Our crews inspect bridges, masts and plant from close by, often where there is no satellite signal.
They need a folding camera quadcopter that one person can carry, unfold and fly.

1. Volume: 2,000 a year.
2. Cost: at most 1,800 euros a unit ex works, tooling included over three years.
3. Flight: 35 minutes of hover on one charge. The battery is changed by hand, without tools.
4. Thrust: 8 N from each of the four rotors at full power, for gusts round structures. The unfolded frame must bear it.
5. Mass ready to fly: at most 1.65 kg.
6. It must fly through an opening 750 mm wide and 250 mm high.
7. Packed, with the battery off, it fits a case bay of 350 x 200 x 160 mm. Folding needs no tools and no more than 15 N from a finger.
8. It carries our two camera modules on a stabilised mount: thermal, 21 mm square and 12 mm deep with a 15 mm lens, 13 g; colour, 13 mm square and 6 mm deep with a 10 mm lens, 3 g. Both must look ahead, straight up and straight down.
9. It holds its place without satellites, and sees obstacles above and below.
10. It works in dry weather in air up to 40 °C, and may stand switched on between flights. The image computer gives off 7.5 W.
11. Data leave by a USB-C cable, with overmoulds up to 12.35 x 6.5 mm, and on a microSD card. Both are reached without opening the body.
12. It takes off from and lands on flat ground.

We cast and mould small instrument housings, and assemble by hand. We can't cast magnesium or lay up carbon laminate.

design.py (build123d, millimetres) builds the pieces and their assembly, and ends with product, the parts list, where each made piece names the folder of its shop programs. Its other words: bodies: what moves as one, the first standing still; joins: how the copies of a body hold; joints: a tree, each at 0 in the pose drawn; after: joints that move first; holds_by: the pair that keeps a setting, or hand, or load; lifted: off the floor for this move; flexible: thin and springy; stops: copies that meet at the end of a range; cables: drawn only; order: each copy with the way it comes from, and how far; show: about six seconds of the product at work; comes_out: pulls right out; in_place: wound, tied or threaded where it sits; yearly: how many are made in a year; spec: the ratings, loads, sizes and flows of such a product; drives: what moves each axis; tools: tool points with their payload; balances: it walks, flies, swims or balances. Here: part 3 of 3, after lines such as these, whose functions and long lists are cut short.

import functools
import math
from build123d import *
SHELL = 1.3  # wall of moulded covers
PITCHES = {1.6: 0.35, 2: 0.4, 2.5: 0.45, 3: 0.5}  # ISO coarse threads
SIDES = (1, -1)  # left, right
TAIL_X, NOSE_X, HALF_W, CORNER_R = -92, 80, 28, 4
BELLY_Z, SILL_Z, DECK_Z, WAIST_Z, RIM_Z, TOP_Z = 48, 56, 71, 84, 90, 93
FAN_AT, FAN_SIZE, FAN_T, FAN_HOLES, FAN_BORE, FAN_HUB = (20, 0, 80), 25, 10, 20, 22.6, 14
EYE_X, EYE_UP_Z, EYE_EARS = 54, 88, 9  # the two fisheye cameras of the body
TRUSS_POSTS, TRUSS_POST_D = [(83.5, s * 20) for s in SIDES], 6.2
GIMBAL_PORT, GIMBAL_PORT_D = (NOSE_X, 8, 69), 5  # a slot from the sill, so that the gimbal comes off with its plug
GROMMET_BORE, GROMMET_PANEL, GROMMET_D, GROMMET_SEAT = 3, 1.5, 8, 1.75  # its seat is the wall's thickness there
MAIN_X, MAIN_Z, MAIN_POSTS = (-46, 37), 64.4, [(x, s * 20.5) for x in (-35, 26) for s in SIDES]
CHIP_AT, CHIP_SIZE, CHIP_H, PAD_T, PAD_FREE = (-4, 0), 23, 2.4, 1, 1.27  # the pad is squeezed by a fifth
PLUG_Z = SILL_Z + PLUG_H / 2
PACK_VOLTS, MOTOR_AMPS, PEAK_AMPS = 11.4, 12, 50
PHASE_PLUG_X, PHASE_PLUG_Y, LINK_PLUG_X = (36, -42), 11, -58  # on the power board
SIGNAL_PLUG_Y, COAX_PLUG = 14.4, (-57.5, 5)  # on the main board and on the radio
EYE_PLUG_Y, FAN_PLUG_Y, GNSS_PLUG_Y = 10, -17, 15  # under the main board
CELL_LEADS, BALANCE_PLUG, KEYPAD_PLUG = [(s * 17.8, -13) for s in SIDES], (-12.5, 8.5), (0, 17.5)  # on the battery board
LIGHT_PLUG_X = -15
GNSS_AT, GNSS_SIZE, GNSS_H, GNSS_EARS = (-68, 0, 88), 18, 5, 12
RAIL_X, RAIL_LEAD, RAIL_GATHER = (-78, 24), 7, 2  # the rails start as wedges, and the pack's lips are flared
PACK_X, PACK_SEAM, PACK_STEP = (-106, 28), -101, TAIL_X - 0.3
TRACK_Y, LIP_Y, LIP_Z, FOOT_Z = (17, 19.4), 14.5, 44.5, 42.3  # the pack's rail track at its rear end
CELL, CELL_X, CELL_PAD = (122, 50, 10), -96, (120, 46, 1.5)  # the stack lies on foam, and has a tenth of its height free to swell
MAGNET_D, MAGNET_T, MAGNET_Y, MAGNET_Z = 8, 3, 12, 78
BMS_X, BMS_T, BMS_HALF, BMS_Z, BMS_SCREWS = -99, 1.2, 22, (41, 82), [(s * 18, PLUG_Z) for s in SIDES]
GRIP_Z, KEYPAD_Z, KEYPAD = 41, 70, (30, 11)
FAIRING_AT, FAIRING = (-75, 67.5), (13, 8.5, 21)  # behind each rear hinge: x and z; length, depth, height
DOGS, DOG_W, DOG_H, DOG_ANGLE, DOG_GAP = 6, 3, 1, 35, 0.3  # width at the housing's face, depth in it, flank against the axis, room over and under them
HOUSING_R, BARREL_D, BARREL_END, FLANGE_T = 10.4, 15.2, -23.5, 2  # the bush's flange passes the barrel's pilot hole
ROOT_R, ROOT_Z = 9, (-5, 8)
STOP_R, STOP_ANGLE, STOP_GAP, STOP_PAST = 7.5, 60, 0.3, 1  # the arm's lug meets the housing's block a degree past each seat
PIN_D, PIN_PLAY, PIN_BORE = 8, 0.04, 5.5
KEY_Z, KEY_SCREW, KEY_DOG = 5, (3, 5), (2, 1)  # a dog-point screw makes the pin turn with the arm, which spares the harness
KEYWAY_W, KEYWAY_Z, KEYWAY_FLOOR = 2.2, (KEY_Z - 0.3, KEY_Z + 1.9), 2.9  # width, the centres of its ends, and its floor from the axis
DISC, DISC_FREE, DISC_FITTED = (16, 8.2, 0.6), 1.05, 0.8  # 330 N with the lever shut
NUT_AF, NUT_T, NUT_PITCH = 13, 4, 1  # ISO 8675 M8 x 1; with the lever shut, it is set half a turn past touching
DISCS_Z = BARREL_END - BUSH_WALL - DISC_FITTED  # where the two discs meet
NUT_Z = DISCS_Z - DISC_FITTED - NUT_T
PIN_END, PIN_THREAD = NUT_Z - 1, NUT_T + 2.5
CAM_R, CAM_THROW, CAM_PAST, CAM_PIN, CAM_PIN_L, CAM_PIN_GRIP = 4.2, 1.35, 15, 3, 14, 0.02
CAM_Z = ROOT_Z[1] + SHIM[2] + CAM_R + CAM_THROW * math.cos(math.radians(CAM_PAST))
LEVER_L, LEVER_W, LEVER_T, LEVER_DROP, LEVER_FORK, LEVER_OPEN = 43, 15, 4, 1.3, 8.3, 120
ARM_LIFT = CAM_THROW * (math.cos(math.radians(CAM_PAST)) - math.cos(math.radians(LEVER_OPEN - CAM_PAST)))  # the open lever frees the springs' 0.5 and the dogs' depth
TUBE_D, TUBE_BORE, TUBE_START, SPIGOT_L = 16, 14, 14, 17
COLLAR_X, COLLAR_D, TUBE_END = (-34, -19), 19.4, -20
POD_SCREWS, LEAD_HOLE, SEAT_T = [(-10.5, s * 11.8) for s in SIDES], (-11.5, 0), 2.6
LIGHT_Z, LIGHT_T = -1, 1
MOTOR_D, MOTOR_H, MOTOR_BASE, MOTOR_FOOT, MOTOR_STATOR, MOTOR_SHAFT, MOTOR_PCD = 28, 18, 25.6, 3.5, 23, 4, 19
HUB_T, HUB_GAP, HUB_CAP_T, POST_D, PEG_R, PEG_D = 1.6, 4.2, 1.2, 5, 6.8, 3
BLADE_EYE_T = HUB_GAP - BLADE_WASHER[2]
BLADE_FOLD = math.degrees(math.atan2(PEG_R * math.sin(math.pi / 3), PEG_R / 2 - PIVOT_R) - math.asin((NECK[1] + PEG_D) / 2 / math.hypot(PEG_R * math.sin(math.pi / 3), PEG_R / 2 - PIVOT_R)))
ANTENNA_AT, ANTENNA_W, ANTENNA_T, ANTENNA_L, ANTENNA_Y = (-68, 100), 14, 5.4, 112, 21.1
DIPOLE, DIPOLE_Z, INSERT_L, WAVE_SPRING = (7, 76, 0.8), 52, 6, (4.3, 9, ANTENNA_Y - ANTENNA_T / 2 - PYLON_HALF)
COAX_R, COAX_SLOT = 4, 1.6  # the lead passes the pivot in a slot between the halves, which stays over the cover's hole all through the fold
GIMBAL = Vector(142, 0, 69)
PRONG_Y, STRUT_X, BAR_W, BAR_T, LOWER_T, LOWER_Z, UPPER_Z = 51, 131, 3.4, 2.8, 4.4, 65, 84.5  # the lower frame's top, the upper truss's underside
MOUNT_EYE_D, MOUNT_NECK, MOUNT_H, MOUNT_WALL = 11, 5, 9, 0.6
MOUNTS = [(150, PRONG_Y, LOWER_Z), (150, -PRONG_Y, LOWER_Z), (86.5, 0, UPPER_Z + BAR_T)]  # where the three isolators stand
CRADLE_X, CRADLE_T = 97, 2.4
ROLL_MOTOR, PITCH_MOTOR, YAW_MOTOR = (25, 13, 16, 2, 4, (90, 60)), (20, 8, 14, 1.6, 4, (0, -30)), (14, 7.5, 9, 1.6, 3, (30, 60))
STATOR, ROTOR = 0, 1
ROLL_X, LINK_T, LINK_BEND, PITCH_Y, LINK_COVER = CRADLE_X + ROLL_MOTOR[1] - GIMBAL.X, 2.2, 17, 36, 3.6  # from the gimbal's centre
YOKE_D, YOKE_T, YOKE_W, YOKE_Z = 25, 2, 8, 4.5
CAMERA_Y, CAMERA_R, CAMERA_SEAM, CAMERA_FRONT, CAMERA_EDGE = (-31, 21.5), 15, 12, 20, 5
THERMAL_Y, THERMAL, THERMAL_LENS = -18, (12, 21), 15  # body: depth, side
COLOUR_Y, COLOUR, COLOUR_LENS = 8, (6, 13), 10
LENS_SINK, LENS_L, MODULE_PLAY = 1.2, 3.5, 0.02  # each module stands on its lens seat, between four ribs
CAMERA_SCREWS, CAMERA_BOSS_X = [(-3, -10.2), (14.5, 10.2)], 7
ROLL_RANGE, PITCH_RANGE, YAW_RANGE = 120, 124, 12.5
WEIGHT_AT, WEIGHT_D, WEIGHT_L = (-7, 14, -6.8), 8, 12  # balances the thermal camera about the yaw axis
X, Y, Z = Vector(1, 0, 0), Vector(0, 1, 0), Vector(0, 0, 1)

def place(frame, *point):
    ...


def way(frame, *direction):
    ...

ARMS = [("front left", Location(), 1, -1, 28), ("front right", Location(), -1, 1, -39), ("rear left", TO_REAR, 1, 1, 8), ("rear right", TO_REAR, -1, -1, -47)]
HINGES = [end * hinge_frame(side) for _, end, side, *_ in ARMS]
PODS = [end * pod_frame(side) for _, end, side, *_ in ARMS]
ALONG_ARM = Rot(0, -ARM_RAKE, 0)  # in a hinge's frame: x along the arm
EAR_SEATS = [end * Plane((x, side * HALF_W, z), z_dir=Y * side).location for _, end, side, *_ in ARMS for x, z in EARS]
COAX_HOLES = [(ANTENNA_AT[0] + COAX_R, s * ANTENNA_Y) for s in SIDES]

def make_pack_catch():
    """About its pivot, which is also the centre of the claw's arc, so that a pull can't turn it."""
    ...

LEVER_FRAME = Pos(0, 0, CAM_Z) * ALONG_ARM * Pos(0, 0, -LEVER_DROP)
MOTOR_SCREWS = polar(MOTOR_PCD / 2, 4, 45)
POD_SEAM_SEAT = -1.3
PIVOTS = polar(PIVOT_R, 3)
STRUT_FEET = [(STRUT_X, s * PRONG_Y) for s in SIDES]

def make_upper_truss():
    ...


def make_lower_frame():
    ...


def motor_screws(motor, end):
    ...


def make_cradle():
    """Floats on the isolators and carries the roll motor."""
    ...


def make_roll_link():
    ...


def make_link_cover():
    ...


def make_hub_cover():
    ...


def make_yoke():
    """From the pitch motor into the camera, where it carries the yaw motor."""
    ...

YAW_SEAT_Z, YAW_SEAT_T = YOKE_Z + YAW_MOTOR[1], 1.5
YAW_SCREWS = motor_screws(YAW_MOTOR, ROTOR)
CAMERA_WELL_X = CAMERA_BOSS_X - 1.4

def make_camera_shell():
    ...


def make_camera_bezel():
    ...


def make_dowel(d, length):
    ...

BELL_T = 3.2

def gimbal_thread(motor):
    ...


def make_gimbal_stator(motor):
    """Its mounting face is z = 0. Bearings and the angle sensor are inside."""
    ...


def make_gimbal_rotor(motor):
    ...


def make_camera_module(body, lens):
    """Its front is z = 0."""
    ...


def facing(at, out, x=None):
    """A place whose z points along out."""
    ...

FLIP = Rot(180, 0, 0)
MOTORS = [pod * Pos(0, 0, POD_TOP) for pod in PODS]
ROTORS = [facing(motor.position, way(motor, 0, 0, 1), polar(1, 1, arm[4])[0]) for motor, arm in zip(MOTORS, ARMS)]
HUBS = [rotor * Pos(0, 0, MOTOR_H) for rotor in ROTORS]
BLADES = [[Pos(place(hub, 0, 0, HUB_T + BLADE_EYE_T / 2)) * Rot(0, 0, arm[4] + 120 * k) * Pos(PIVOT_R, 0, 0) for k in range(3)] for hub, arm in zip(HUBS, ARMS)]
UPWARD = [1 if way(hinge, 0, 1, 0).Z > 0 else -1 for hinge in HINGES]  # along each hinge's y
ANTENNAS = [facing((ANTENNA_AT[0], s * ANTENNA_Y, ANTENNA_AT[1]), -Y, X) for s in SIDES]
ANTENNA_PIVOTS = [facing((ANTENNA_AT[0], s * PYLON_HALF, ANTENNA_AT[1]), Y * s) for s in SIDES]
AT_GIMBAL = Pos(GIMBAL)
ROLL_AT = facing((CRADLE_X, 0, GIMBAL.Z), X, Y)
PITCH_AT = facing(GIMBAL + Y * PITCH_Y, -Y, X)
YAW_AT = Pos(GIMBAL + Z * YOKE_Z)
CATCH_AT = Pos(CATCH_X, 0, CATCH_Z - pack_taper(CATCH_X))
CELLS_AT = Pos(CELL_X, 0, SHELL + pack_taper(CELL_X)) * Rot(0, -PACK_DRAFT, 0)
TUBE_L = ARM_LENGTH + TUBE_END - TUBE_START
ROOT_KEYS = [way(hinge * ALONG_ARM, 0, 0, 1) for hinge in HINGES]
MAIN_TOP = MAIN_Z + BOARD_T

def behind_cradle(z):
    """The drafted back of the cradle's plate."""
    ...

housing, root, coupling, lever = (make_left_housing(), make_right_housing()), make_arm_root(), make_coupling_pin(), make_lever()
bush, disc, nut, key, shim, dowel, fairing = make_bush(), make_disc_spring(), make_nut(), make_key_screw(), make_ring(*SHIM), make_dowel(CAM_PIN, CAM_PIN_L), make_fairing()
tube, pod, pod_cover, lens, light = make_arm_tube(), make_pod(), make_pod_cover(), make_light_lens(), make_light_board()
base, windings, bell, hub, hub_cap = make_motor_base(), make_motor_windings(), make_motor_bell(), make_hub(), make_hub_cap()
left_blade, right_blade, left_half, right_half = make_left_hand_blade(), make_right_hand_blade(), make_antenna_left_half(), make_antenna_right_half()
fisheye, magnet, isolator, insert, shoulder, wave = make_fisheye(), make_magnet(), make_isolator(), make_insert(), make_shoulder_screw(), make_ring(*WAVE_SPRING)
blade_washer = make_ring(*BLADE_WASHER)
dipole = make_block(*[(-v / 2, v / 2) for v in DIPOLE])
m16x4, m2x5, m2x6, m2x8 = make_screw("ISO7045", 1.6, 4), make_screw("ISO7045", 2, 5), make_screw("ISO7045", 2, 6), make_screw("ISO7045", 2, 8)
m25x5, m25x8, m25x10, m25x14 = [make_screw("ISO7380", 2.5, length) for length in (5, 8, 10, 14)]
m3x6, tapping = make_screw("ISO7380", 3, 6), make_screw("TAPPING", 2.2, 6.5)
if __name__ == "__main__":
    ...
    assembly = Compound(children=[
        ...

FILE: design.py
        CATCH_AT * make_pack_catch(),  # Pack catch-1
        CATCH_AT * shoulder,  # Catch screw-1

        *[Pos(FAIRING_AT[0], s * HALF_W, FAIRING_AT[1]) * Rot(90 - 90 * s, 0, 0) * fairing for s in SIDES],  # Hinge fairing
        *[hinge * housing[0] for hinge in HINGES[0::2]],  # Left hinge housing
        *[hinge * housing[1] for hinge in HINGES[1::2]],  # Right hinge housing
        *[seat * Pos(0, 0, FLANGE_T) * m25x5 for seat in EAR_SEATS],  # Housing screw
        *[hinge * Pos(0, 0, BARREL_END) * FLIP * Rot(0, 0, 90) * bush for hinge in HINGES],  # Hinge bush
        *[hinge * root for hinge in HINGES],  # Arm root
        *[hinge * coupling for hinge in HINGES],  # Coupling pin
        *[hinge * facing((-KEYWAY_FLOOR - 0.1 - KEY_SCREW[1], 0, KEY_Z), -X) * key for hinge in HINGES],  # Key screw
        *[hinge * Pos(0, 0, DISCS_Z) * turn * disc for hinge in HINGES for turn in (Location(), FLIP)],  # Disc spring
        *[hinge * Pos(0, 0, NUT_Z) * Rot(0, 0, 30) * nut for hinge in HINGES],  # Hinge nut
        *[hinge * Pos(0, 0, ROOT_Z[1]) * shim for hinge in HINGES],  # Cam shim
        *[hinge * LEVER_FRAME * lever for hinge in HINGES],  # Locking lever
        *[hinge * facing((0, -CAM_PIN_L / 2, CAM_Z), Y) * dowel for hinge in HINGES],  # Lever pin
        *[facing(place(frame, TUBE_END, 0, 0), way(frame, -1, 0, 0), notch) * tube for frame, notch in zip(PODS, ROOT_KEYS)],  # Arm tube

        *[frame * pod for frame in PODS],  # Pod
        *[frame * pod_cover for frame in PODS],  # Pod cover
        *[frame * Pos(x, y, POD_SEAM_SEAT) * FLIP * m2x5 for frame in PODS for x, y in POD_SCREWS],  # Pod screw
        *[frame * lens for frame in PODS],  # Light lens
        *[frame * Pos(0, 0, LIGHT_Z) * FLIP * light for frame in PODS],  # Light board
        *[frame * base for frame in MOTORS],  # Motor base
        *[frame * windings for frame in MOTORS],  # Motor windings
        *[frame * bell for frame in ROTORS],  # Motor bell
        *[frame * Pos(x, y, -SEAT_T) * FLIP * m3x6 for frame in MOTORS for x, y in MOTOR_SCREWS],  # Motor screw
        *[frame * hub for frame in HUBS],  # Hub
        *[frame * Pos(0, 0, HUB_T + HUB_GAP) * hub_cap for frame in HUBS],  # Hub cap
        *[frame * Pos(x, y, HUB_T + HUB_GAP + HUB_CAP_T) * m25x10 for frame in HUBS for x, y in PIVOTS],  # Hub screw
        *[frame * Pos(x, y, HUB_T + BLADE_EYE_T) * blade_washer for frame in HUBS for x, y in PIVOTS],  # Blade washer
        *[frame * left_blade for frames, arm in zip(BLADES, ARMS) if arm[3] > 0 for frame in frames],  # Anticlockwise blade
        *[frame * right_blade for frames, arm in zip(BLADES, ARMS) if arm[3] < 0 for frame in frames],  # Clockwise blade

        *[frame * left_half for frame in ANTENNAS],  # Antenna shell
        *[frame * right_half for frame in ANTENNAS],  # Antenna back
        *[frame * Pos(0, DIPOLE_Z, 0) * dipole for frame in ANTENNAS],  # Dipole
        *[frame * insert for frame in ANTENNA_PIVOTS],  # Antenna insert
        *[frame * wave for frame in ANTENNA_PIVOTS],  # Wave washer
        *[frame * shoulder for frame in ANTENNA_PIVOTS],  # Antenna screw

        Location() * make_upper_truss(),  # Upper truss-1
        Location() * make_lower_frame(),  # Lower frame-1
        *[Pos(x, y, z) * turn * m25x8 for z, turn in ((UPPER_Z + BAR_T, Location()), (LOWER_Z - LOWER_T, FLIP)) for x, y in TRUSS_POSTS],  # Truss screw
        *[Pos(x, y, LOWER_Z - LOWER_T) * FLIP * m2x8 for x, y in STRUT_FEET],  # Strut screw
        *[Pos(at) * isolator for at in MOUNTS],  # Isolator
        Location() * make_cradle(),  # Cradle-1
        ROLL_AT * make_gimbal_stator(ROLL_MOTOR),  # Roll stator-1
        ROLL_AT * make_gimbal_rotor(ROLL_MOTOR),  # Roll rotor-1
        *[facing((behind_cradle(GIMBAL.Z + v), u, GIMBAL.Z + v), -X) * m2x5 for u, v in motor_screws(ROLL_MOTOR, STATOR)],  # Roll stator screw
        *[ROLL_AT * Pos(u, v, ROLL_MOTOR[1] + LINK_T) * m2x5 for u, v in motor_screws(ROLL_MOTOR, ROTOR)],  # Roll rotor screw
        AT_GIMBAL * make_roll_link(),  # Roll link-1
        AT_GIMBAL * make_link_cover(),  # Link cover-1
        AT_GIMBAL * make_hub_cover(),  # Roll hub cover-1
        PITCH_AT * make_gimbal_stator(PITCH_MOTOR),  # Pitch stator-1
        PITCH_AT * make_gimbal_rotor(PITCH_MOTOR),  # Pitch rotor-1
        *[PITCH_AT * Pos(u, v, -LINK_T) * FLIP * m16x4 for u, v in motor_screws(PITCH_MOTOR, STATOR)],  # Pitch stator screw
        *[PITCH_AT * Pos(u, v, PITCH_MOTOR[1] + YOKE_T) * m16x4 for u, v in motor_screws(PITCH_MOTOR, ROTOR)],  # Pitch rotor screw
        AT_GIMBAL * make_yoke(),  # Yoke-1
        YAW_AT * make_gimbal_stator(YAW_MOTOR),  # Yaw stator-1
        YAW_AT * make_gimbal_rotor(YAW_MOTOR),  # Yaw rotor-1
        *[YAW_AT * Pos(u, v, -YOKE_T) * FLIP * m16x4 for u, v in motor_screws(YAW_MOTOR, STATOR)],  # Yaw stator screw
        *[YAW_AT * Pos(u, v, YAW_MOTOR[1] + YAW_SEAT_T) * m16x4 for u, v in YAW_SCREWS],  # Yaw rotor screw
        AT_GIMBAL * make_camera_shell(),  # Camera shell-1
        AT_GIMBAL * facing(WEIGHT_AT, X) * make_dowel(WEIGHT_D, WEIGHT_L),  # Balance weight-1
        AT_GIMBAL * make_camera_bezel(),  # Camera bezel-1
        *[AT_GIMBAL * facing((CAMERA_WELL_X, y, z), -X) * tapping for y, z in CAMERA_SCREWS],  # Camera screw
        AT_GIMBAL * facing((CAMERA_FRONT - LENS_SINK, THERMAL_Y, 0), X, Y) * make_camera_module(THERMAL, THERMAL_LENS),  # Thermal camera-1
        AT_GIMBAL * facing((CAMERA_FRONT - LENS_SINK, COLOUR_Y, 0), X, Y) * make_camera_module(COLOUR, COLOUR_LENS),  # Colour camera-1
    ])


# ================================================================ the product
def made(folder, material, finish):
    return {"folder": folder, "material": material, "finish": finish}


def unit(name, material, finish, grams, threads=()):
    return {"bought": name, "material": material, "finish": finish, "grams": grams, **({"threads": list(threads)} if threads else {})}


def fastener(name):
    return {"bought": name, "finish": "blackened steel"}


def tapped_holes(points, size, start, end):
    return [{"male": False, "d": size, "pitch": PITCHES[size], "from": [x, y, start], "to": [x, y, end]} for x, y in points]


def gimbal_motor(axis, motor, grams, torque):
    d, length, _, screw, *_ = motor
    name, foot = f"brushless gimbal motor {d} x {length}, hollow shaft, two ball bearings, magnetic angle sensor, 5 V, {torque} N m peak", gimbal_thread(motor)
    return {f"{axis} stator": unit(name, "aluminium, copper and steel", "black anodised", 0.55 * grams, tapped_holes(motor_screws(motor, STATOR), screw, 0, foot)),
            f"{axis} rotor": unit(name, "aluminium, steel and magnets", "black anodised", 0.45 * grams, tapped_holes(motor_screws(motor, ROTOR), screw, length, length - foot))}


def copies(name, count, first=1):
    return [f"{name}-{first + k}" for k in range(count)]


def of_arm(name, arm, count=1):
    return copies(name, count, arm * count + 1)


def housing_of(arm):
    return f"{('Left', 'Right')[arm % 2]} hinge housing-{arm // 2 + 1}"


def blades_of(arm):
    return of_arm("Anticlockwise blade" if ARMS[arm][3] > 0 else "Clockwise blade", arm // 2, 3)


def put(names, direction=None, travel=30):
    names = [names] if isinstance(names, str) else names
    return {"put": names, "from": direction, "travel": travel} if direction is not None else {"put": names}


def arm_steps(i):
    """The arm is built aside, from its pod to its lever; its keys set the motor's axis while the glue cures."""
    pod, hinge, n = PODS[i], HINGES[i], i + 1
    motor_side, lens_side, inward, outward = way(pod, 0, 0, 1), way(pod, 0, 0, -1), way(pod, -1, 0, 0), way(hinge, 0, 0, 1)
    return [{"group": f"{ARMS[i][0]} arm", "steps": [
        put(f"Pod-{n}"), put(f"Arm tube-{n}", inward), put(f"Arm root-{n}", inward),
        put([f"Motor base-{n}", f"Motor windings-{n}", f"Motor bell-{n}"], motor_side), put(of_arm("Motor screw", i, 4), lens_side),
        put(f"Cam shim-{n}", outward), put(f"Coupling pin-{n}", outward, 70), put(f"Key screw-{n}", way(hinge, -1, 0, 0)), put(f"Locking lever-{n}", outward), put(f"Lever pin-{n}", way(hinge, 0, UPWARD[i], 0))]}]


def pod_steps(i):
    """The pod is closed once the harness has come through the hinge and is joined to the motor's leads."""
    lens_side, n = way(PODS[i], 0, 0, -1), i + 1
    return [put(f"Light board-{n}", lens_side), put(f"Fisheye camera-{n + 2}", lens_side), put(of_arm("Fisheye screw", i + 2, 2), lens_side),
            put(f"Light lens-{n}", way(PODS[i], 1, 0, 0)), put(f"Pod cover-{n}", lens_side), put(of_arm("Pod screw", i, 2), lens_side)]


def hinge_steps(i):
    hinge, n, name = HINGES[i], i + 1, ARMS[i][0]
    outward = way(hinge, 0, 0, 1)
    bay = (Z - outward * outward.Z) * 40 * (1 if i < 2 else -1)
    return [{"group": f"{name} housing", "steps": [put(housing_of(i)), put(f"Hinge bush-{n}", -outward)]}, put(f"@{name} housing", outward), put(of_arm("Housing screw", i, 3), Y * ARMS[i][2]),
            *arm_steps(i), put(f"@{name} arm", outward, 60),
            *[{"put": [disc], "path": [outward * (PIN_END - DISCS_Z - reach), bay]} for disc, reach in zip(of_arm("Disc spring", i, 2), (DISC_FITTED + 0.4, 0.4))],
            {"put": [f"Hinge nut-{n}"], "path": [outward * (PIN_END - NUT_Z - NUT_T - 0.3), bay]}]


def propeller_steps(i):
    out = way(PODS[i], 0, 0, 1)
    return [put(f"Hub-{i + 1}", out), put(blades_of(i), out), put(of_arm("Blade washer", i, 3), out), put(f"Hub cap-{i + 1}", out), put(of_arm("Hub screw", i, 3), out)]


def antenna_steps(k):
    out, n = Y * SIDES[k], k + 1
    return [put(f"Antenna insert-{n}", out), put(f"Wave washer-{n}", out),
            {"group": f"antenna {n}", "steps": [put(f"Antenna back-{n}"), put(f"Dipole-{n}", -Y), put(f"Antenna shell-{n}", -Y)]}, put(f"@antenna {n}", out), put(f"Antenna screw-{n}", out)]


def stowed(i):
    """What is set before an arm folds: the pack is off, the antennas lie flat, the dogs are free, and its three blades point along the arm, a little away from the other side's."""
    name, _, side, spin, first = ARMS[i]
    inward = way(PODS[i], -1, 0, 0)
    turn = (math.degrees(math.atan2(inward.Y, inward.X)) - first - STOW_SPLAY * side * (1 if i < 2 else -1)) * spin % 360
    return {"pack catch": 90, "battery": PACK_TRAVEL, "left antenna": 90, "right antenna": 90, f"{name} rotor": turn, f"{name} blade 2": -BLADE_FOLD, f"{name} blade 3": BLADE_FOLD, f"{name} lever": LEVER_OPEN, f"{name} lift": DOG_H + 0.1}


def arm_joints(i):
    (name, _, side, spin, _), hinge, n = ARMS[i], HINGES[i], i + 1
    return [
        {"name": f"{name} fold", "type": "hinge", "on": "frame", "moves": f"{name} pin", "at": hinge.position, "axis": way(hinge, 0, 0, -side), "range": FOLD_RANGE, "after": stowed(i),
         "holds_by": [f"Arm root-{n}", housing_of(i)], "lifted": True},
        {"name": f"{name} lift", "type": "slide", "on": f"{name} pin", "moves": f"{name} arm", "at": hinge.position, "axis": way(hinge, 0, 0, 1), "range": [0, ARM_LIFT], "after": {f"{name} lever": LEVER_OPEN},
         "holds_by": [f"Locking lever-{n}", f"Cam shim-{n}"]},
        {"name": f"{name} lever", "type": "hinge", "on": f"{name} pin", "moves": f"{name} lever", "at": place(hinge, 0, 0, CAM_Z), "axis": way(hinge, 0, -1, 0), "range": [0, LEVER_OPEN],
         "holds_by": [f"Locking lever-{n}", f"Cam shim-{n}"]},
        {"name": f"{name} rotor", "type": "hinge", "on": f"{name} arm", "moves": f"{name} rotor", "at": ROTORS[i].position, "axis": Z * spin},
        *[{"name": f"{name} blade {k + 1}", "type": "hinge", "on": f"{name} rotor", "moves": f"{name} blade {k + 1}", "at": blade.position, "axis": Z, "range": [-BLADE_FOLD, BLADE_FOLD],
           "holds_by": [of_arm("Blade washer", i, 3)[k if i >= 2 else -k], blades_of(i)[k]]}
          for k, blade in enumerate(BLADES[i])]]


def arm_bodies(i):
    name = ARMS[i][0]
    singles = ("Arm root", "Key screw", "Cam shim", "Arm tube", "Pod", "Pod cover", "Light lens", "Light board", "Motor base", "Motor windings")
    return {f"{name} pin": [f"Coupling pin-{i + 1}", f"Hinge nut-{i + 1}", f"Lever pin-{i + 1}", *of_arm("Disc spring", i, 2)],
            f"{name} arm": [*[f"{piece}-{i + 1}" for piece in singles], *of_arm("Pod screw", i, 2), *of_arm("Motor screw", i, 4), f"Fisheye camera-{i + 3}", *of_arm("Fisheye screw", i + 2, 2)],
            f"{name} lever": of_arm("Locking lever", i),
            f"{name} rotor": [f"Motor bell-{i + 1}", f"Hub-{i + 1}", f"Hub cap-{i + 1}", *of_arm("Hub screw", i, 3), *of_arm("Blade washer", i, 3)],
            **{f"{name} blade {k + 1}": [blade] for k, blade in enumerate(blades_of(i))}}


def cable(d, finish, *runs):
    """runs: (body, points) in turn."""
    return {"d": d, "finish": finish, "through": [[body, Vector(p)] for body, points in runs for p in points]}


def arm_cables(i):
    """Both harnesses cross the bay to the far side's plug, which leaves them slack for the half turn of the fold."""
    (name, _, side, *_), hinge, pod = ARMS[i], HINGES[i], PODS[i]
    end, lift = (1 if i < 2 else -1), 1.6 * side

    def in_body(points):
        return [(end * x, side * y, z) for x, y, z in points]

    def in_hinge(y):
        return [place(hinge, x, y, z) for x, z in ((0, PIN_END - 1), (0, -17), (0, -5.3), (1.25, -0.7), (4.7, 2.6))] + [place(hinge * ALONG_ARM, u, y, 0) for u in (13, 34)]

    phases = cable(3, "black rubber", ("frame", in_body([(PHASE_PLUG_X[i // 2] * end, -PHASE_PLUG_Y, 58.4), (47, -12.5, 58.6), (54, -14.4, 59), (63, -13, 60.8), (70.5, -6.5, 64.5 + lift), (72.3, 3.5, 70 + lift / 2)])),
                   (f"{name} arm", in_hinge(-0.9 * UPWARD[i]) + [place(pod, *p) for p in ((-45, 0, 1), (-21, 0, 1), (-14.2, 0, 3.6), (-11.6, 0, 9.5), (-11.4, 0, 12.6))]))
    signals = cable(1.6, "grey rubber", ("frame", in_body([(MAIN_X[1 - i // 2] * end, -SIGNAL_PLUG_Y, 67.6), (53, -15, 66), (62, -11, 64.8), (68.5, -4, 67 + lift), (70, 5, 72)])),
                    (f"{name} arm", in_hinge(1.55 * UPWARD[i]) + [place(pod, *p) for p in ((-45, 0, -2), (-22, 0, -3), (LIGHT_PLUG_X, 0, -3.5))]))
    return [phases, signals]

def around(points, lift=0):
    return [GIMBAL + Vector(x, y, z + lift) for x, y, z in points]


def gimbal_cables():
    """The cameras' bundle and the three motors' leads run side by side, as far as each has to go."""
    to_roll = [(MAIN_X[1], 0, 67.6), (48, 0, 67.8), (60, 1, 68), (68, 6.9, 68.8), (73, 8, 69), GIMBAL_PORT, (85, 6.5, 69), (90, 1.8, 69), (96, 0, 69)]
    link = [(-38, 0, 0), (-32.5, 0.2, 0), (-29.6, 2, 0), (-28.6, 6, 0), (-28.6, 14, 0), (-28.4, 20, 0), (-26.2, 24.5, 0), (-20, 31.5, 0), (-14.5, 37.4, 0), (-10, 39.4, 0), (-5, 39.4, 0), (-1.6, 38.2, 0), (-0.2, 35, 0)]
    yoke = [(0, 29, 0), (0, 22, 0), (0, 15, -0.4)]

    def beside(left, lift):
        return "frame", [(x, y + left, z + lift) for x, y, z in to_roll]

    return [
        cable(1.2, "black rubber", ("frame", [(MAIN_X[1], 0, UNDER_MAIN), (43, 0, 63.6), (50, 0, 66), *to_roll[2:]]), ("roll link", around(link)), ("yoke", around(yoke)),
              ("camera", around([(1.5, 9, -1.5), (5, 6.5, -2), (9.3, 6.5, -2.5)]))),
        cable(0.8, "black rubber", ("frame", [*beside(1, 0)[1][:-1], (CRADLE_X, 2.6, GIMBAL.Z)])),
        cable(0.8, "black rubber", beside(0, 1), ("roll link", around([*link[:-2], (-2.6, 38.4, 0.4), (-1.8, PITCH_Y, 0.9)], 1))),
        cable(0.8, "black rubber", beside(0, -1), ("roll link", around(link, -1)), ("yoke", around([*yoke, (0, 6, -0.5), (0, 1.2, 1), (0, 0, YOKE_Z - 1), (0, 0, YOKE_Z + 2)], -1))),
        cable(1, "black rubber", ("camera", around([(9.3, 4, -4), (3, 2.5, -4), (-2, -4, -4), (-2, -11, -4), (3.3, -15, -4)])))]


def antenna_cable(k):
    """It lies in a loop under the lid, which lets the lid lift by 40, and takes up what the fold gives back."""
    s, (x, y), hole = SIDES[k], COAX_PLUG, COAX_HOLES[0][0]
    loop = [(x, y, MAIN_TOP + 2.05), (x + 3, y + 1.5, 71), (-50, 10, 77), (-53, 14, 82), (-63, 14.5, 83), (-74, 13.5, 83), (-79, 16, 84), (-75, 20, 85), (-68, ANTENNA_Y, 86), (hole, ANTENNA_Y, 90), (hole, ANTENNA_Y, TOP_Z)]
    return cable(1.1, "black rubber", ("frame", [(u, s * v, z) for u, v, z in loop]),
                 (f"{('left', 'right')[k]} antenna", [place(ANTENNAS[k], *p) for p in ((COAX_R, 2, 0), (3.7, 6, 0), (3.2, 11, 0), (2, DIPOLE_Z - DIPOLE[1] / 2, 0))]))


def pack_cables():
    """The outer tabs lead to the board; two straps put the cells in series. The keypad's tail has a loop, and is plugged in before the cap is welded."""
    levels = [SHELL + CELL_PAD[2] + (k + 0.5) * CELL[2] for k in range(3)]
    leads = [cable(2.8, colour, ("battery", [(CELL_X, -x, tab), (-99.5, -x, tab + 2), (-102, -x, tab + 7), (-102, -x, 42), (BMS_X - BMS_T, -x, PLUG_Z + z)]))
             for colour, tab, (x, z) in zip(("red rubber", "black rubber"), (levels[2], levels[0]), CELL_LEADS)]
    straps = [cable(1.2, "nickel", ("battery", [(CELL_X, y, low), (-99.5, y, low + 1.6), (-101, y, (low + high) / 2), (-99.5, y, high - 1.6), (CELL_X, y, high)])) for y, low, high in zip((-12, 11), levels, levels[1:])]
    return [*leads, *straps,
            cable(1.6, "white rubber", ("battery", [(CELL_X, 0, 20), (-99.5, 0, 23), (-102, 3, 32), (-102.6, 11, 50), (-101.8, -BALANCE_PLUG[0], PLUG_Z + BALANCE_PLUG[1] - 2.6)])),
            cable(0.8, "white rubber", ("battery", [(PACK_X[0] + 0.7, 2, KEYPAD_Z), (-103.7, 3.5, KEYPAD_Z - 1), (-103.6, 6, 62), (-103.6, 4, 50), (-103.6, -2, 47), (-103.6, -6, 53), (-103.6, -4, 64), (-102.6, -0.5, 70.5), (-101.8, 0, PLUG_Z + KEYPAD_PLUG[1] - 2.6)]))]


PACK_TRAVEL, STOW_SPLAY, FOLD_RANGE = RAIL_X[1] - PACK_STEP + 6, 7, [-STOP_PAST, 180 + STOP_PAST]
UNDER_MAIN = MAIN_Z - 1.5  # the mouths of the sockets under the main board
NAMES = [arm[0] for arm in ARMS]
CASTING, GREY, DARK, BLACK = "aluminium A380", "#454a54 paint", "#3b404a plastic", "#1c1e23 plastic"
MOTOR = "brushless outrunner motor 2308, 650 KV, 12 V 12 A peak, with 3 x M2.5 propeller holes"  # wound to order
FAN = "axial fan with brushless motor, 25 x 25 x 10, 5 V 0.5 W, 4 m3/h"
SPIN = 1800


def flying(step, **gimbal):
    return {"move": {**{f"{name} rotor": step * SPIN for name in NAMES}, "fan": step * SPIN, **gimbal}, "seconds": 1.2, "steady": True}


product = {
    "name": "Folding inspection quadcopter",
    "yearly": 2000,
    "balances": True,
    "pieces": {
        "Chassis": made("chassis", CASTING, GREY),
        "Top cover": made("top_cover", "PC-ABS", DARK),
        "Belly cover": made("belly_cover", "PA6-GF30", DARK),
        "Battery case": made("battery_case", "PC-ABS V0", "#323a47 plastic"),
        "Battery cap": made("battery_cap", "PC-ABS V0", "#323a47 plastic"),
        "Cell pad": made("cell_pad", "foam", "dark grey foam"),
        "Pack catch": made("pack_catch", "PA6-GF30", BLACK),
        "Left hinge housing": made("left_housing", CASTING, GREY),
        "Right hinge housing": made("right_housing", CASTING, GREY),
        "Hinge fairing": made("fairing", "PC-ABS", "#6a6e78 plastic"),
        "Arm root": made("arm_root", CASTING, "#24262b paint"),
        "Coupling pin": {**made("coupling_pin", "aluminium 6061-T6", "black anodised"),
                         "threads": [{"male": True, "d": PIN_D, "pitch": NUT_PITCH, "from": [0, 0, PIN_END], "to": [0, 0, PIN_END + PIN_THREAD]}]},
        "Locking lever": made("lever", CASTING, GREY),
        "Pod": made("pod", CASTING, "#30343c paint"),
        "Pod cover": made("pod_cover", "PC-ABS", "#2a2d34 plastic"),
        "Light lens": made("light_lens", "PC", "clear"),
        "Hub": made("hub", CASTING, "black paint"),
        "Hub cap": made("hub_cap", "aluminium 5052-H32", "black anodised"),
        "Anticlockwise blade": made("left_hand_blade", "PA6-GF30", BLACK),
        "Clockwise blade": made("right_hand_blade", "PA6-GF30", BLACK),
        "Antenna shell": made("antenna_left_half", "PC-ABS", "#6a6e78 plastic"),
        "Antenna back": made("antenna_right_half", "PC-ABS", "#6a6e78 plastic"),
        "Upper truss": made("upper_truss", CASTING, "#24262b paint"),
        "Lower frame": made("lower_frame", CASTING, "#24262b paint"),
        "Cradle": made("cradle", CASTING, "#24262b paint"),
        "Roll link": made("roll_link", CASTING, "#24262b paint"),
        "Link cover": made("link_cover", "PC-ABS", BLACK),
        "Roll hub cover": made("hub_cover", "PC-ABS", BLACK),
        "Yoke": made("yoke", CASTING, "#24262b paint"),
        "Camera shell": made("camera_shell", "PC-ABS", "#2c3644 plastic"),
        "Camera bezel": made("camera_bezel", "PC-ABS", "#2c3644 plastic"),
        "Main board": made("main_board", "FR4", "green"),
        "Power board": made("power_board", "FR4", "green"),
        "Battery board": made("battery_board", "FR4", "green"),
        "Light board": made("light_board", "FR4", "white"),

        "Arm tube": unit(f"roll-wrapped carbon fibre tube {TUBE_D} x {TUBE_BORE} x {TUBE_L}, cut and notched to order", "carbon fibre laminate", "#26272b plastic", 10.5),
        "Motor base": unit(MOTOR, "aluminium 7075", "black anodised", 8, tapped_holes(MOTOR_SCREWS, 3, 0, MOTOR_FOOT)),
        "Motor windings": unit(MOTOR, "copper on silicon steel", "copper", 17),
        "Motor bell": unit(MOTOR, "aluminium and steel", "#30343c anodised", 17, tapped_holes(PIVOTS, 2.5, MOTOR_H, MOTOR_H - BELL_T)),
        **gimbal_motor("Roll", ROLL_MOTOR, 19, 0.04),
        **gimbal_motor("Pitch", PITCH_MOTOR, 9, 0.018),
        **gimbal_motor("Yaw", YAW_MOTOR, 4.5, 0.007),
        "Fan frame": unit(FAN, "pbt, glass-filled", "black plastic", 4.6),
        "Fan rotor": unit(FAN, "pbt, glass-filled, on a steel ring magnet", "dark grey plastic", 3.2),
        "Fisheye camera": unit("fisheye camera module, 200 degrees, 4K, 3.3 V 0.3 W", "glass and plastic", "black plastic", 2.6),
        "Thermal camera": unit("thermal camera core 320 x 256 with 9.1 mm lens, 3.3 V 0.5 W", "aluminium and germanium", "black anodised", 13),
        "Colour camera": unit("colour camera module 12 MP with inertial sensor, 3.3 V 0.6 W", "glass and plastic", "black plastic", 3),
        "Processor": unit("vision processor of the TX2 class with memory and regulators in one package, ball grid 23 x 23, 5 V 7.5 W", "silicon on laminate", "dark grey plastic", 3),
        "Radio module": unit("shielded radio module, 2.4 and 5 GHz, 2 x 2 with amplifiers, USB, two U.FL sockets, 22 x 17, 5 V 3 W peak", "FR4 and nickel silver", "steel", 2.2),
        "Thermal pad": unit(f"thermal gap pad {CHIP_SIZE} x {CHIP_SIZE} x {PAD_FREE}, 6 W/mK", "silicone", "#5aa0d8 rubber", 1.5),
        "Satellite receiver": unit("GNSS receiver module with 18 mm patch antenna, 3.3 V 0.1 W", "ceramic on FR4", "#d8b9a0 plastic", 8),
        "Dipole": unit("printed dipole antenna 2.4 and 5 GHz, with micro-coaxial lead", "FR4", "green plastic", 0.9),
        "Cell": unit("lithium polymer pouch cell 1050122, 3.8 V, 8200 mAh, 8 C", "lithium polymer in foil", "aluminium", 136),
        "Battery plug": unit("battery blade connector, pack side, recessed spring contacts, 6 poles, 25 A a pole", "gilded bronze in nylon", "black plastic", 3),
        "Battery socket": unit("battery blade connector, aircraft side, shrouded blades, 6 poles, 25 A a pole", "gilded brass in nylon", "black plastic", 3.5),
        "Keypad": unit("self-adhesive membrane keypad, power key and four charge lamps", "PET", "#262c36 plastic", 0.3),
        "Body magnet": {"bought": f"MAGNET {MAGNET_D}x{MAGNET_T}"},
        "Battery magnet": {"bought": f"MAGNET {MAGNET_D}x{MAGNET_T}"},
        "Hinge bush": unit("flanged composite bush 8 x 10 x 9.5, flange 15", "mild steel strip with sintered bronze and PTFE lining", "tin-plated steel", 2.75),
        "Disc spring": unit("disc spring DIN 2093 B, 16 x 8.2 x 0.6, 410 N", "spring steel 51CrV4", "phosphated, dark grey", 0.7),
        "Cam shim": unit("acetal thrust washer 8.2 x 15 x 1", "acetal (POM)", "black plastic", 0.17),
        "Hinge nut": unit(f"thin hexagon nut with fine thread ISO 8675 M{PIN_D} x {NUT_PITCH}", "steel, class 04", "zinc steel", 3, [{"male": False, "d": PIN_D, "pitch": NUT_PITCH, "from": [0, 0, 0], "to": [0, 0, NUT_T]}]),
        "Lever pin": unit(f"hardened dowel pin {CAM_PIN} m6 x {CAM_PIN_L}, steel, ISO 8734", "hardened steel, 60 HRC", "ground steel", 0.77),
        **{f"{name} insert": {"bought": f"INSERT M3x{INSERT_L}"} for name in ("Antenna", "Catch")},
        **{f"{name} washer": unit("wave spring washer 4.3 x 9, strip 0.15, 1.5 high when free, 14 N at 0.6", "stainless spring steel 301", "steel", 0.06) for name in ("Wave", "Catch")},
        "Blade washer": unit("wave spring washer 5.3 x 9, strip 0.12, 1.2 high when free, 5 N at 0.5", "stainless spring steel 301", "steel", 0.04),
        "Isolator": unit(f"hollow gimbal damper ball {MOUNT_EYE_D} x {MOUNT_H} for {MOUNT_NECK} mm holes, silicone 30 Shore A, 1 N/mm", "silicone", "#8c9096 rubber", 0.35),
        "Balance weight": unit(f"tungsten alloy weight {WEIGHT_D} x {WEIGHT_L}", "tungsten heavy alloy", "steel", 10.6),
        "Grommet": unit(f"rubber grommet for a {GIMBAL_PORT_D} mm hole, {GIMBAL_PORT_D} x {GROMMET_BORE}, {GROMMET_PANEL} mm panel", "rubber", "black rubber", 0.19),
        "Cable tie": {**unit("cable tie 2.5 x 100, nylon, 80 N", "pa66", "black plastic", 0.3), "flexible": True},
        # Top cover, pod, antenna, catch and yaw rotor screws pass through plastic and have a nylon locking patch; the other machine screws take medium threadlocker; neither is listed
        **{f"{name} screw": unit("shoulder screw 4 x 6, M3, 12.9", "alloy steel 12.9", "blackened steel", 1.7, [{"male": True, "d": 3, "pitch": 0.5, "from": [0, 0, -1.5], "to": [0, 0, -7]}]) for name in ("Antenna", "Catch")},
        "Key screw": unit("set screw with dog point ISO 4028 M3 x 5, 45H", "alloy steel", "blackened steel", 0.16, [{"male": True, "d": 3, "pitch": 0.5, "from": [0, 0, 0], "to": [0, 0, KEY_DOG[1] - KEY_SCREW[1]]}]),
        **{f"{name} screw": fastener("ISO7045 M1.6x4") for name in ("Pitch stator", "Pitch rotor", "Yaw stator", "Yaw rotor")},
        **{f"{name} screw": fastener("ISO7045 M2x5") for name in ("Board", "Pod", "Roll stator", "Roll rotor")},
        **{f"{name} screw": fastener("ISO7045 M2x6") for name in ("Top cover", "Fisheye")},
        **{f"{name} screw": fastener("TAPPING 2.2x6.5") for name in ("Receiver", "Battery board", "Camera")},
        **{f"{name} screw": fastener("ISO7045 M2x8") for name in ("Belly", "Strut")},
        "Housing screw": fastener("ISO7380 M2.5x5"),
        "Truss screw": fastener("ISO7380 M2.5x8"),
        "Hub screw": fastener("ISO7380 M2.5x10"),
        "Fan screw": fastener("ISO7380 M2.5x14"),
        "Motor screw": fastener("ISO7380 M3x6"),
    },
    "bodies": {
        "frame": ["Chassis-1"],
        "battery": ["Battery case-1", "Battery cap-1", "Cell pad-1", *copies("Cell", 3), "Battery board-1", *copies("Battery board screw", 2), "Battery plug-1", *copies("Battery magnet", 2), "Keypad-1", "Catch insert-1", "Catch washer-1", "Catch screw-1"],
        "pack catch": ["Pack catch-1"],
        **{name: members for i in range(4) for name, members in arm_bodies(i).items()},
        **{f"{name} antenna": [f"Antenna shell-{n}", f"Antenna back-{n}", f"Dipole-{n}"] for name, n in (("left", 1), ("right", 2))},
        "fan": ["Fan rotor-1"],
        "roll link": ["Roll rotor-1", "Roll link-1", "Link cover-1", "Roll hub cover-1", "Pitch stator-1", *copies("Roll rotor screw", 3), *copies("Pitch stator screw", 3)],
        "yoke": ["Pitch rotor-1", "Yoke-1", "Yaw stator-1", *copies("Pitch rotor screw", 3), *copies("Yaw stator screw", 3)],
        "camera": ["Yaw rotor-1", "Camera shell-1", "Camera bezel-1", "Thermal camera-1", "Colour camera-1", "Balance weight-1", *copies("Yaw rotor screw", 3), *copies("Camera screw", 2)],
    },
    "joins": [
        *[join for i in range(4) for n in [i + 1] for join in (
            [f"Arm root-{n}", f"Arm tube-{n}", "glue"], [f"Pod-{n}", f"Arm tube-{n}", "glue"], [f"Hinge bush-{n}", housing_of(i), "press"], [f"Lever pin-{n}", f"Coupling pin-{n}", "press"],
            [f"Hinge nut-{n}", f"Coupling pin-{n}", "glue"])],  # medium threadlocker keeps the nut's setting, and yields to a spanner
        # The knurled inserts are set hot, not pressed cold; the plastic welds are ultrasonic
        *[join for n in (1, 2) for join in (
            [f"Antenna shell-{n}", f"Antenna back-{n}", "weld"], [f"Dipole-{n}", f"Antenna back-{n}", "glue"], [f"Antenna insert-{n}", "Top cover-1", "press"],
            [f"Hinge fairing-{n}", "Chassis-1", "glue"], [f"Body magnet-{n}", "Chassis-1", "glue"], [f"Battery magnet-{n}", "Battery case-1", "glue"], [f"Cell-{n}", f"Cell-{n + 1}", "glue"], [f"Isolator-{n}", "Lower frame-1", "snap"])],
        ["Isolator-3", "Upper truss-1", "snap"], *[[name, "Cradle-1", "snap"] for name in copies("Isolator", 3)],
        ["Cell-1", "Cell pad-1", "glue"], ["Cell pad-1", "Battery case-1", "glue"], ["Battery cap-1", "Battery case-1", "weld"], ["Keypad-1", "Battery cap-1", "glue"], ["Catch insert-1", "Battery case-1", "press"],
        ["Battery plug-1", "Battery board-1", "solder"], ["Battery socket-1", "Power board-1", "solder"], ["Processor-1", "Main board-1", "solder"], ["Radio module-1", "Main board-1", "solder"],
        ["Thermal camera-1", "Camera bezel-1", "glue"], ["Colour camera-1", "Camera bezel-1", "glue"], ["Balance weight-1", "Camera shell-1", "glue"],
        # The pad is only tacky, and the link's two covers sit on adhesive film and peel off
        ["Thermal pad-1", "Processor-1", "glue"], ["Link cover-1", "Roll link-1", "glue"], ["Roll hub cover-1", "Roll link-1", "glue"],
    ],
    "joints": [
        {"name": "battery", "type": "slide", "on": "frame", "moves": "battery", "at": [PACK_STEP, 0, LIP_Z], "axis": -X, "range": [0, PACK_TRAVEL], "after": {"pack catch": 90}, "comes_out": True, "lifted": True, "holds_by": ["Battery magnet-1", "Body magnet-1"]},
        {"name": "pack catch", "type": "hinge", "on": "battery", "moves": "pack catch", "at": CATCH_AT.position, "axis": Z, "range": [0, 204], "holds_by": ["Catch washer-1", "Pack catch-1"]},  # free from 90 on; at the end its handle meets the rib
        *[{"name": f"{name} antenna", "type": "hinge", "on": "frame", "moves": f"{name} antenna", "at": ANTENNAS[k].position, "axis": Y, "range": [0, 90], "holds_by": [f"Wave washer-{k + 1}", ("Antenna shell-1", "Antenna back-2")[k]]}
          for k, name in enumerate(("left", "right"))],
        *[joint for i in range(4) for joint in arm_joints(i)],
        {"name": "fan", "type": "hinge", "on": "frame", "moves": "fan", "at": FAN_AT, "axis": Z},
        {"name": "roll", "type": "hinge", "on": "frame", "moves": "roll link", "at": ROLL_AT.position, "axis": X, "range": [-ROLL_RANGE, ROLL_RANGE]},
        {"name": "pitch", "type": "hinge", "on": "roll link", "moves": "yoke", "at": PITCH_AT.position, "axis": -Y, "range": [-PITCH_RANGE, PITCH_RANGE]},
        {"name": "yaw", "type": "hinge", "on": "yoke", "moves": "camera", "at": YAW_AT.position, "axis": Z, "range": [-YAW_RANGE, YAW_RANGE]},
    ],
    "stops": [
        *[{"joint": f"{NAMES[i]} fold", "at": at, "between": [f"Arm root-{i + 1}", housing_of(i)]} for i in range(4) for at in FOLD_RANGE],
        *[{"joint": f"{NAMES[i]} lift", "at": at, "between": pair} for i in range(4) for at, pair in ((0, [f"Arm root-{i + 1}", housing_of(i)]), (ARM_LIFT, [f"Cam shim-{i + 1}", f"Locking lever-{i + 1}"]))],
        *[{"joint": f"{NAMES[i]} lever", "at": at, "between": [f"Locking lever-{i + 1}", f"{other}-{i + 1}"]} for i in range(4) for at, other in ((0, "Arm tube"), (LEVER_OPEN, "Coupling pin"))],
        *[{"joint": joint, "at": s * travel, "between": ["Roll link-1", other]} for joint, travel, other in (("roll", ROLL_RANGE, "Cradle-1"), ("pitch", PITCH_RANGE, "Yoke-1")) for s in SIDES],
    ],
    "drives": [  # 650 KV is 0.0147 N m an ampere: 5.5 A for long, 12 A at the peak; hover takes 0.07 N m at 4,000 rpm with 1,325 g, and 0.08 with 1,510 g; 6,000 rpm give 8 N
        *[{"joint": f"{NAMES[i]} rotor", "by": [f"Motor windings-{i + 1}", f"Motor bell-{i + 1}"], "rated": 0.08, "peak": 0.17, "speed": 36000} for i in range(4)],
        {"joint": "roll", "by": ["Roll stator-1", "Roll rotor-1"], "rated": 0.02, "peak": 0.04, "speed": 200},
        {"joint": "pitch", "by": ["Pitch stator-1", "Pitch rotor-1"], "rated": 0.009, "peak": 0.018, "speed": 200},
        {"joint": "yaw", "by": ["Yaw stator-1", "Yaw rotor-1"], "rated": 0.0035, "peak": 0.007, "speed": 200},
        {"joint": "fan", "by": ["Fan frame-1", "Fan rotor-1"], "rated": 0.0002, "peak": 0.0004, "speed": 60000},
    ],
    "tools": [{"on": "Camera bezel-1", "at": GIMBAL + X * CAMERA_FRONT, "payload_kg": 0}],  # its cameras are all that it carries
    # VBAT   11.4 V, 13 A in hover at 1,325 g and 16 A at 1,510 g, 48 A peak: cells > battery board (2 x 30 A fuses, protection, thermistor, pack switch, which the key wakes) > shrouded plug > power board
    # VBAT   > four inverters on the power board > a harness through each hinge (3 x 20 AWG thin-wall ETFE, 1.27 each, sleeved) > rotor motor, 12 A peak; back voltage gives the angle, and brakes
    # VBAT   > 5 A fuse > link cable, four poles out and five back, 3.5 A peak from an empty pack > four step-down converters on the main board:
    # +5V    5 A: processor 1.5 A, radio 0.6, fan 0.1 (switched), and four light boards of 0.3 (signal harness of each arm), each behind a resettable fuse
    # GIMBAL_5V   5 A: three gimbal drivers > three leads through the hollow shafts > roll, pitch and yaw motors, 0.8 A peak each
    # +3V3   2 A: flight controller, inertial sensor and barometer only; it doesn't leave the board
    # AUX_3V3     2 A: 0.9 A for the card, the receiver, the gimbal's angle sensors, and the body's fisheye, colour and thermal cameras; each light board makes its own for its camera
    # Each camera sends on a screened pair to the processor: the pods' in the signal harnesses, the gimbal's two in its micro-coaxial bundle. The pack's bus is isolated from the aircraft's.
    # The pack is charged off the aircraft, through its plug; the USB port carries data only.
    # There is no stop button: the inverters stop when their throttle signals do, and the pack's switch cuts everything.
    # Each harness is drawn as one sleeved cable; it comes with the bay's plugs and is threaded outward; in the open pod its phases are soldered and its signal contacts are housed
    "cables": [
        *[c for i in range(4) for c in arm_cables(i)],
        *gimbal_cables(),
        *pack_cables(),
        # the link's loop lets it be plugged in before the power board goes home
        cable(2.4, "red rubber", ("frame", [(MAIN_X[0], 0, UNDER_MAIN), (-51, 2, 62.8), (-58, 6, 62.4), (-66, 7.4, 59), (-73, 6.2, 58.2), (-77.5, 0, 58.2), (-73, -6.2, 58.2), (-66, -6, 60), (-61, -2.5, 62), (LINK_PLUG_X, 0, 60.3)])),
        cable(1.2, "grey rubber", ("frame", [(EYE_X, 0, EYE_UP_Z), (EYE_X - 2, 0, 82), (48, 8, 78), (46, 12.5, 73), (45, 12, 67), (42, 10.5, 63.4), (MAIN_X[1], EYE_PLUG_Y, UNDER_MAIN)])),
        cable(1.2, "grey rubber", ("frame", [(EYE_X, 0, SILL_Z), (EYE_X - 1.5, -0.5, 60.5), (48, -4, 62.9), (43, -9, 62.9), (MAIN_X[1], -EYE_PLUG_Y, UNDER_MAIN)])),
        cable(1.2, "red rubber", ("frame", [(FAN_AT[0] + 5, -FAN_SIZE / 2, 82), (28, -15, 84), (33, -15.5, 87.2), (39, -15.5, 87), (44, -15.5, 81), (46, -16.5, 73), (45, -17, 67), (42, -17, 63.4), (MAIN_X[1], FAN_PLUG_Y, UNDER_MAIN)])),
        cable(1.6, "grey rubber", ("frame", [(GNSS_AT[0] - 5, 0, GNSS_AT[2] - 3), (-80, -3, 81), (-80, -9, 80), (-68, -9, 81), (-58, -3, 80), (-54, 6, 76), (-53, 14, 71), (-52, 17.5, 66), (-49.5, 16, 63.2), (MAIN_X[0], GNSS_PLUG_Y, UNDER_MAIN)])),
        *[antenna_cable(k) for k in range(2)],
    ],
    "order": [
        put("Chassis-1"), put(copies("Body magnet", 2), -X),
        *[put(f"Hinge fairing-{k + 1}", Y * s) for k, s in enumerate(SIDES)], *[step for i in range(4) for step in hinge_steps(i)], *[step for i in range(4) for step in pod_steps(i)],
        put(["Fan frame-1", "Fan rotor-1"], Z), put(copies("Fan screw", 2), Z),
        put("Fisheye camera-1", Z), put(copies("Fisheye screw", 2), Z), put("Fisheye camera-2", -Z), put(copies("Fisheye screw", 2, 3), -Z),
        {"group": "camera", "steps": [
            put("Yoke-1"), put(["Pitch stator-1", "Pitch rotor-1"], Y), put(copies("Pitch rotor screw", 3), -Y, 50), put(["Yaw stator-1", "Yaw rotor-1"], Z), put(copies("Yaw stator screw", 3), -Z),
            {"group": "shell", "steps": [put("Camera shell-1"), put("Balance weight-1", X)]}, put("@shell", -X, 40), put(copies("Yaw rotor screw", 3), Z),
            {"group": "optics", "steps": [put("Camera bezel-1"), put("Thermal camera-1", -X), put("Colour camera-1", -X)]}, put("@optics", X), put(copies("Camera screw", 2), -X)]},
        {"group": "gimbal", "steps": [
            put("Cradle-1"), put(["Roll stator-1", "Roll rotor-1"], X, 70), put(copies("Roll stator screw", 3), -X), put("Roll link-1", X, 70), put(copies("Roll rotor screw", 3), X, 60),
            put("@camera", X, 60), put(copies("Pitch stator screw", 3), Y), {"put": ["Roll hub cover-1"], "path": [X * 3, -Z * 40]}, {"put": ["Link cover-1"], "path": [Y * 1.6, -Z * 40]}]},
        put("Lower frame-1", -Z), put(copies("Truss screw", 2, 3), -Z), put("Upper truss-1", Z), put(copies("Truss screw", 2), Z), put(copies("Strut screw", 2), -Z),
        put(copies("Isolator", 3), Z), {"put": ["@gimbal"], "path": [Z * 4.2, X * 100]},
        put("Grommet-1", -Z), {"put": ["Cable tie-1"], "in_place": "tied"},
        {"group": "computer", "steps": [put("Main board-1"), put("Processor-1", Z), put("Radio module-1", Z), put("Thermal pad-1", Z)]}, put("@computer", -Z), put(copies("Board screw", 4), -Z),
        {"group": "power", "steps": [put("Power board-1"), put("Battery socket-1", Z)]}, put("@power", -Z), put("Belly cover-1", -Z), put(copies("Belly screw", 4), -Z),
        # The lid comes last: the motors' plugs, the signal harnesses and the antennas' leads are plugged in from above, through the open bays
        {"group": "lid", "steps": [put("Top cover-1"), put("Satellite receiver-1", -Z), put(copies("Receiver screw", 2), -Z), *antenna_steps(0), *antenna_steps(1)]},
        put("@lid", Z), put(copies("Top cover screw", 4), Z),
        *[step for i in range(4) for step in propeller_steps(i)],
        {"group": "pack", "steps": [
            put("Battery case-1"), put("Catch insert-1", Z), put(copies("Battery magnet", 2), X), {"group": "cells", "steps": [put("Cell pad-1"), put("Cell-1", Z), put("Cell-2", Z), put("Cell-3", Z)]}, put("@cells", way(CELLS_AT, -1, 0, 0), 135),
            {"group": "guard", "steps": [put("Battery board-1"), put("Battery plug-1", X)]}, put("@guard", -X), put(copies("Battery board screw", 2), -X),
            {"group": "cap", "steps": [put("Battery cap-1"), put("Keypad-1", -X)]}, put("@cap", -X)]},
        put("@pack", -X, 140), put("Catch washer-1", Z), put("Pack catch-1", Z), put("Catch screw-1", Z),
    ],
    "show": [{"light": True, "seconds": 0.3}, flying(1, pitch=-90), flying(2, pitch=0, yaw=YAW_RANGE), flying(3, pitch=90, yaw=-YAW_RANGE), flying(4, pitch=20, yaw=0, roll=60), flying(5, pitch=0, roll=0)],
    "spec": {
        "grams": 1325,
        "volts": PACK_VOLTS, "watts": 150, "run_hours": 0.58,
        "loads": [{"on": f"Pod-{n}", "newtons": 8, "way": Z, "at": MOTORS[n - 1].position} for n in range(1, 5)],  # full thrust
    },
}
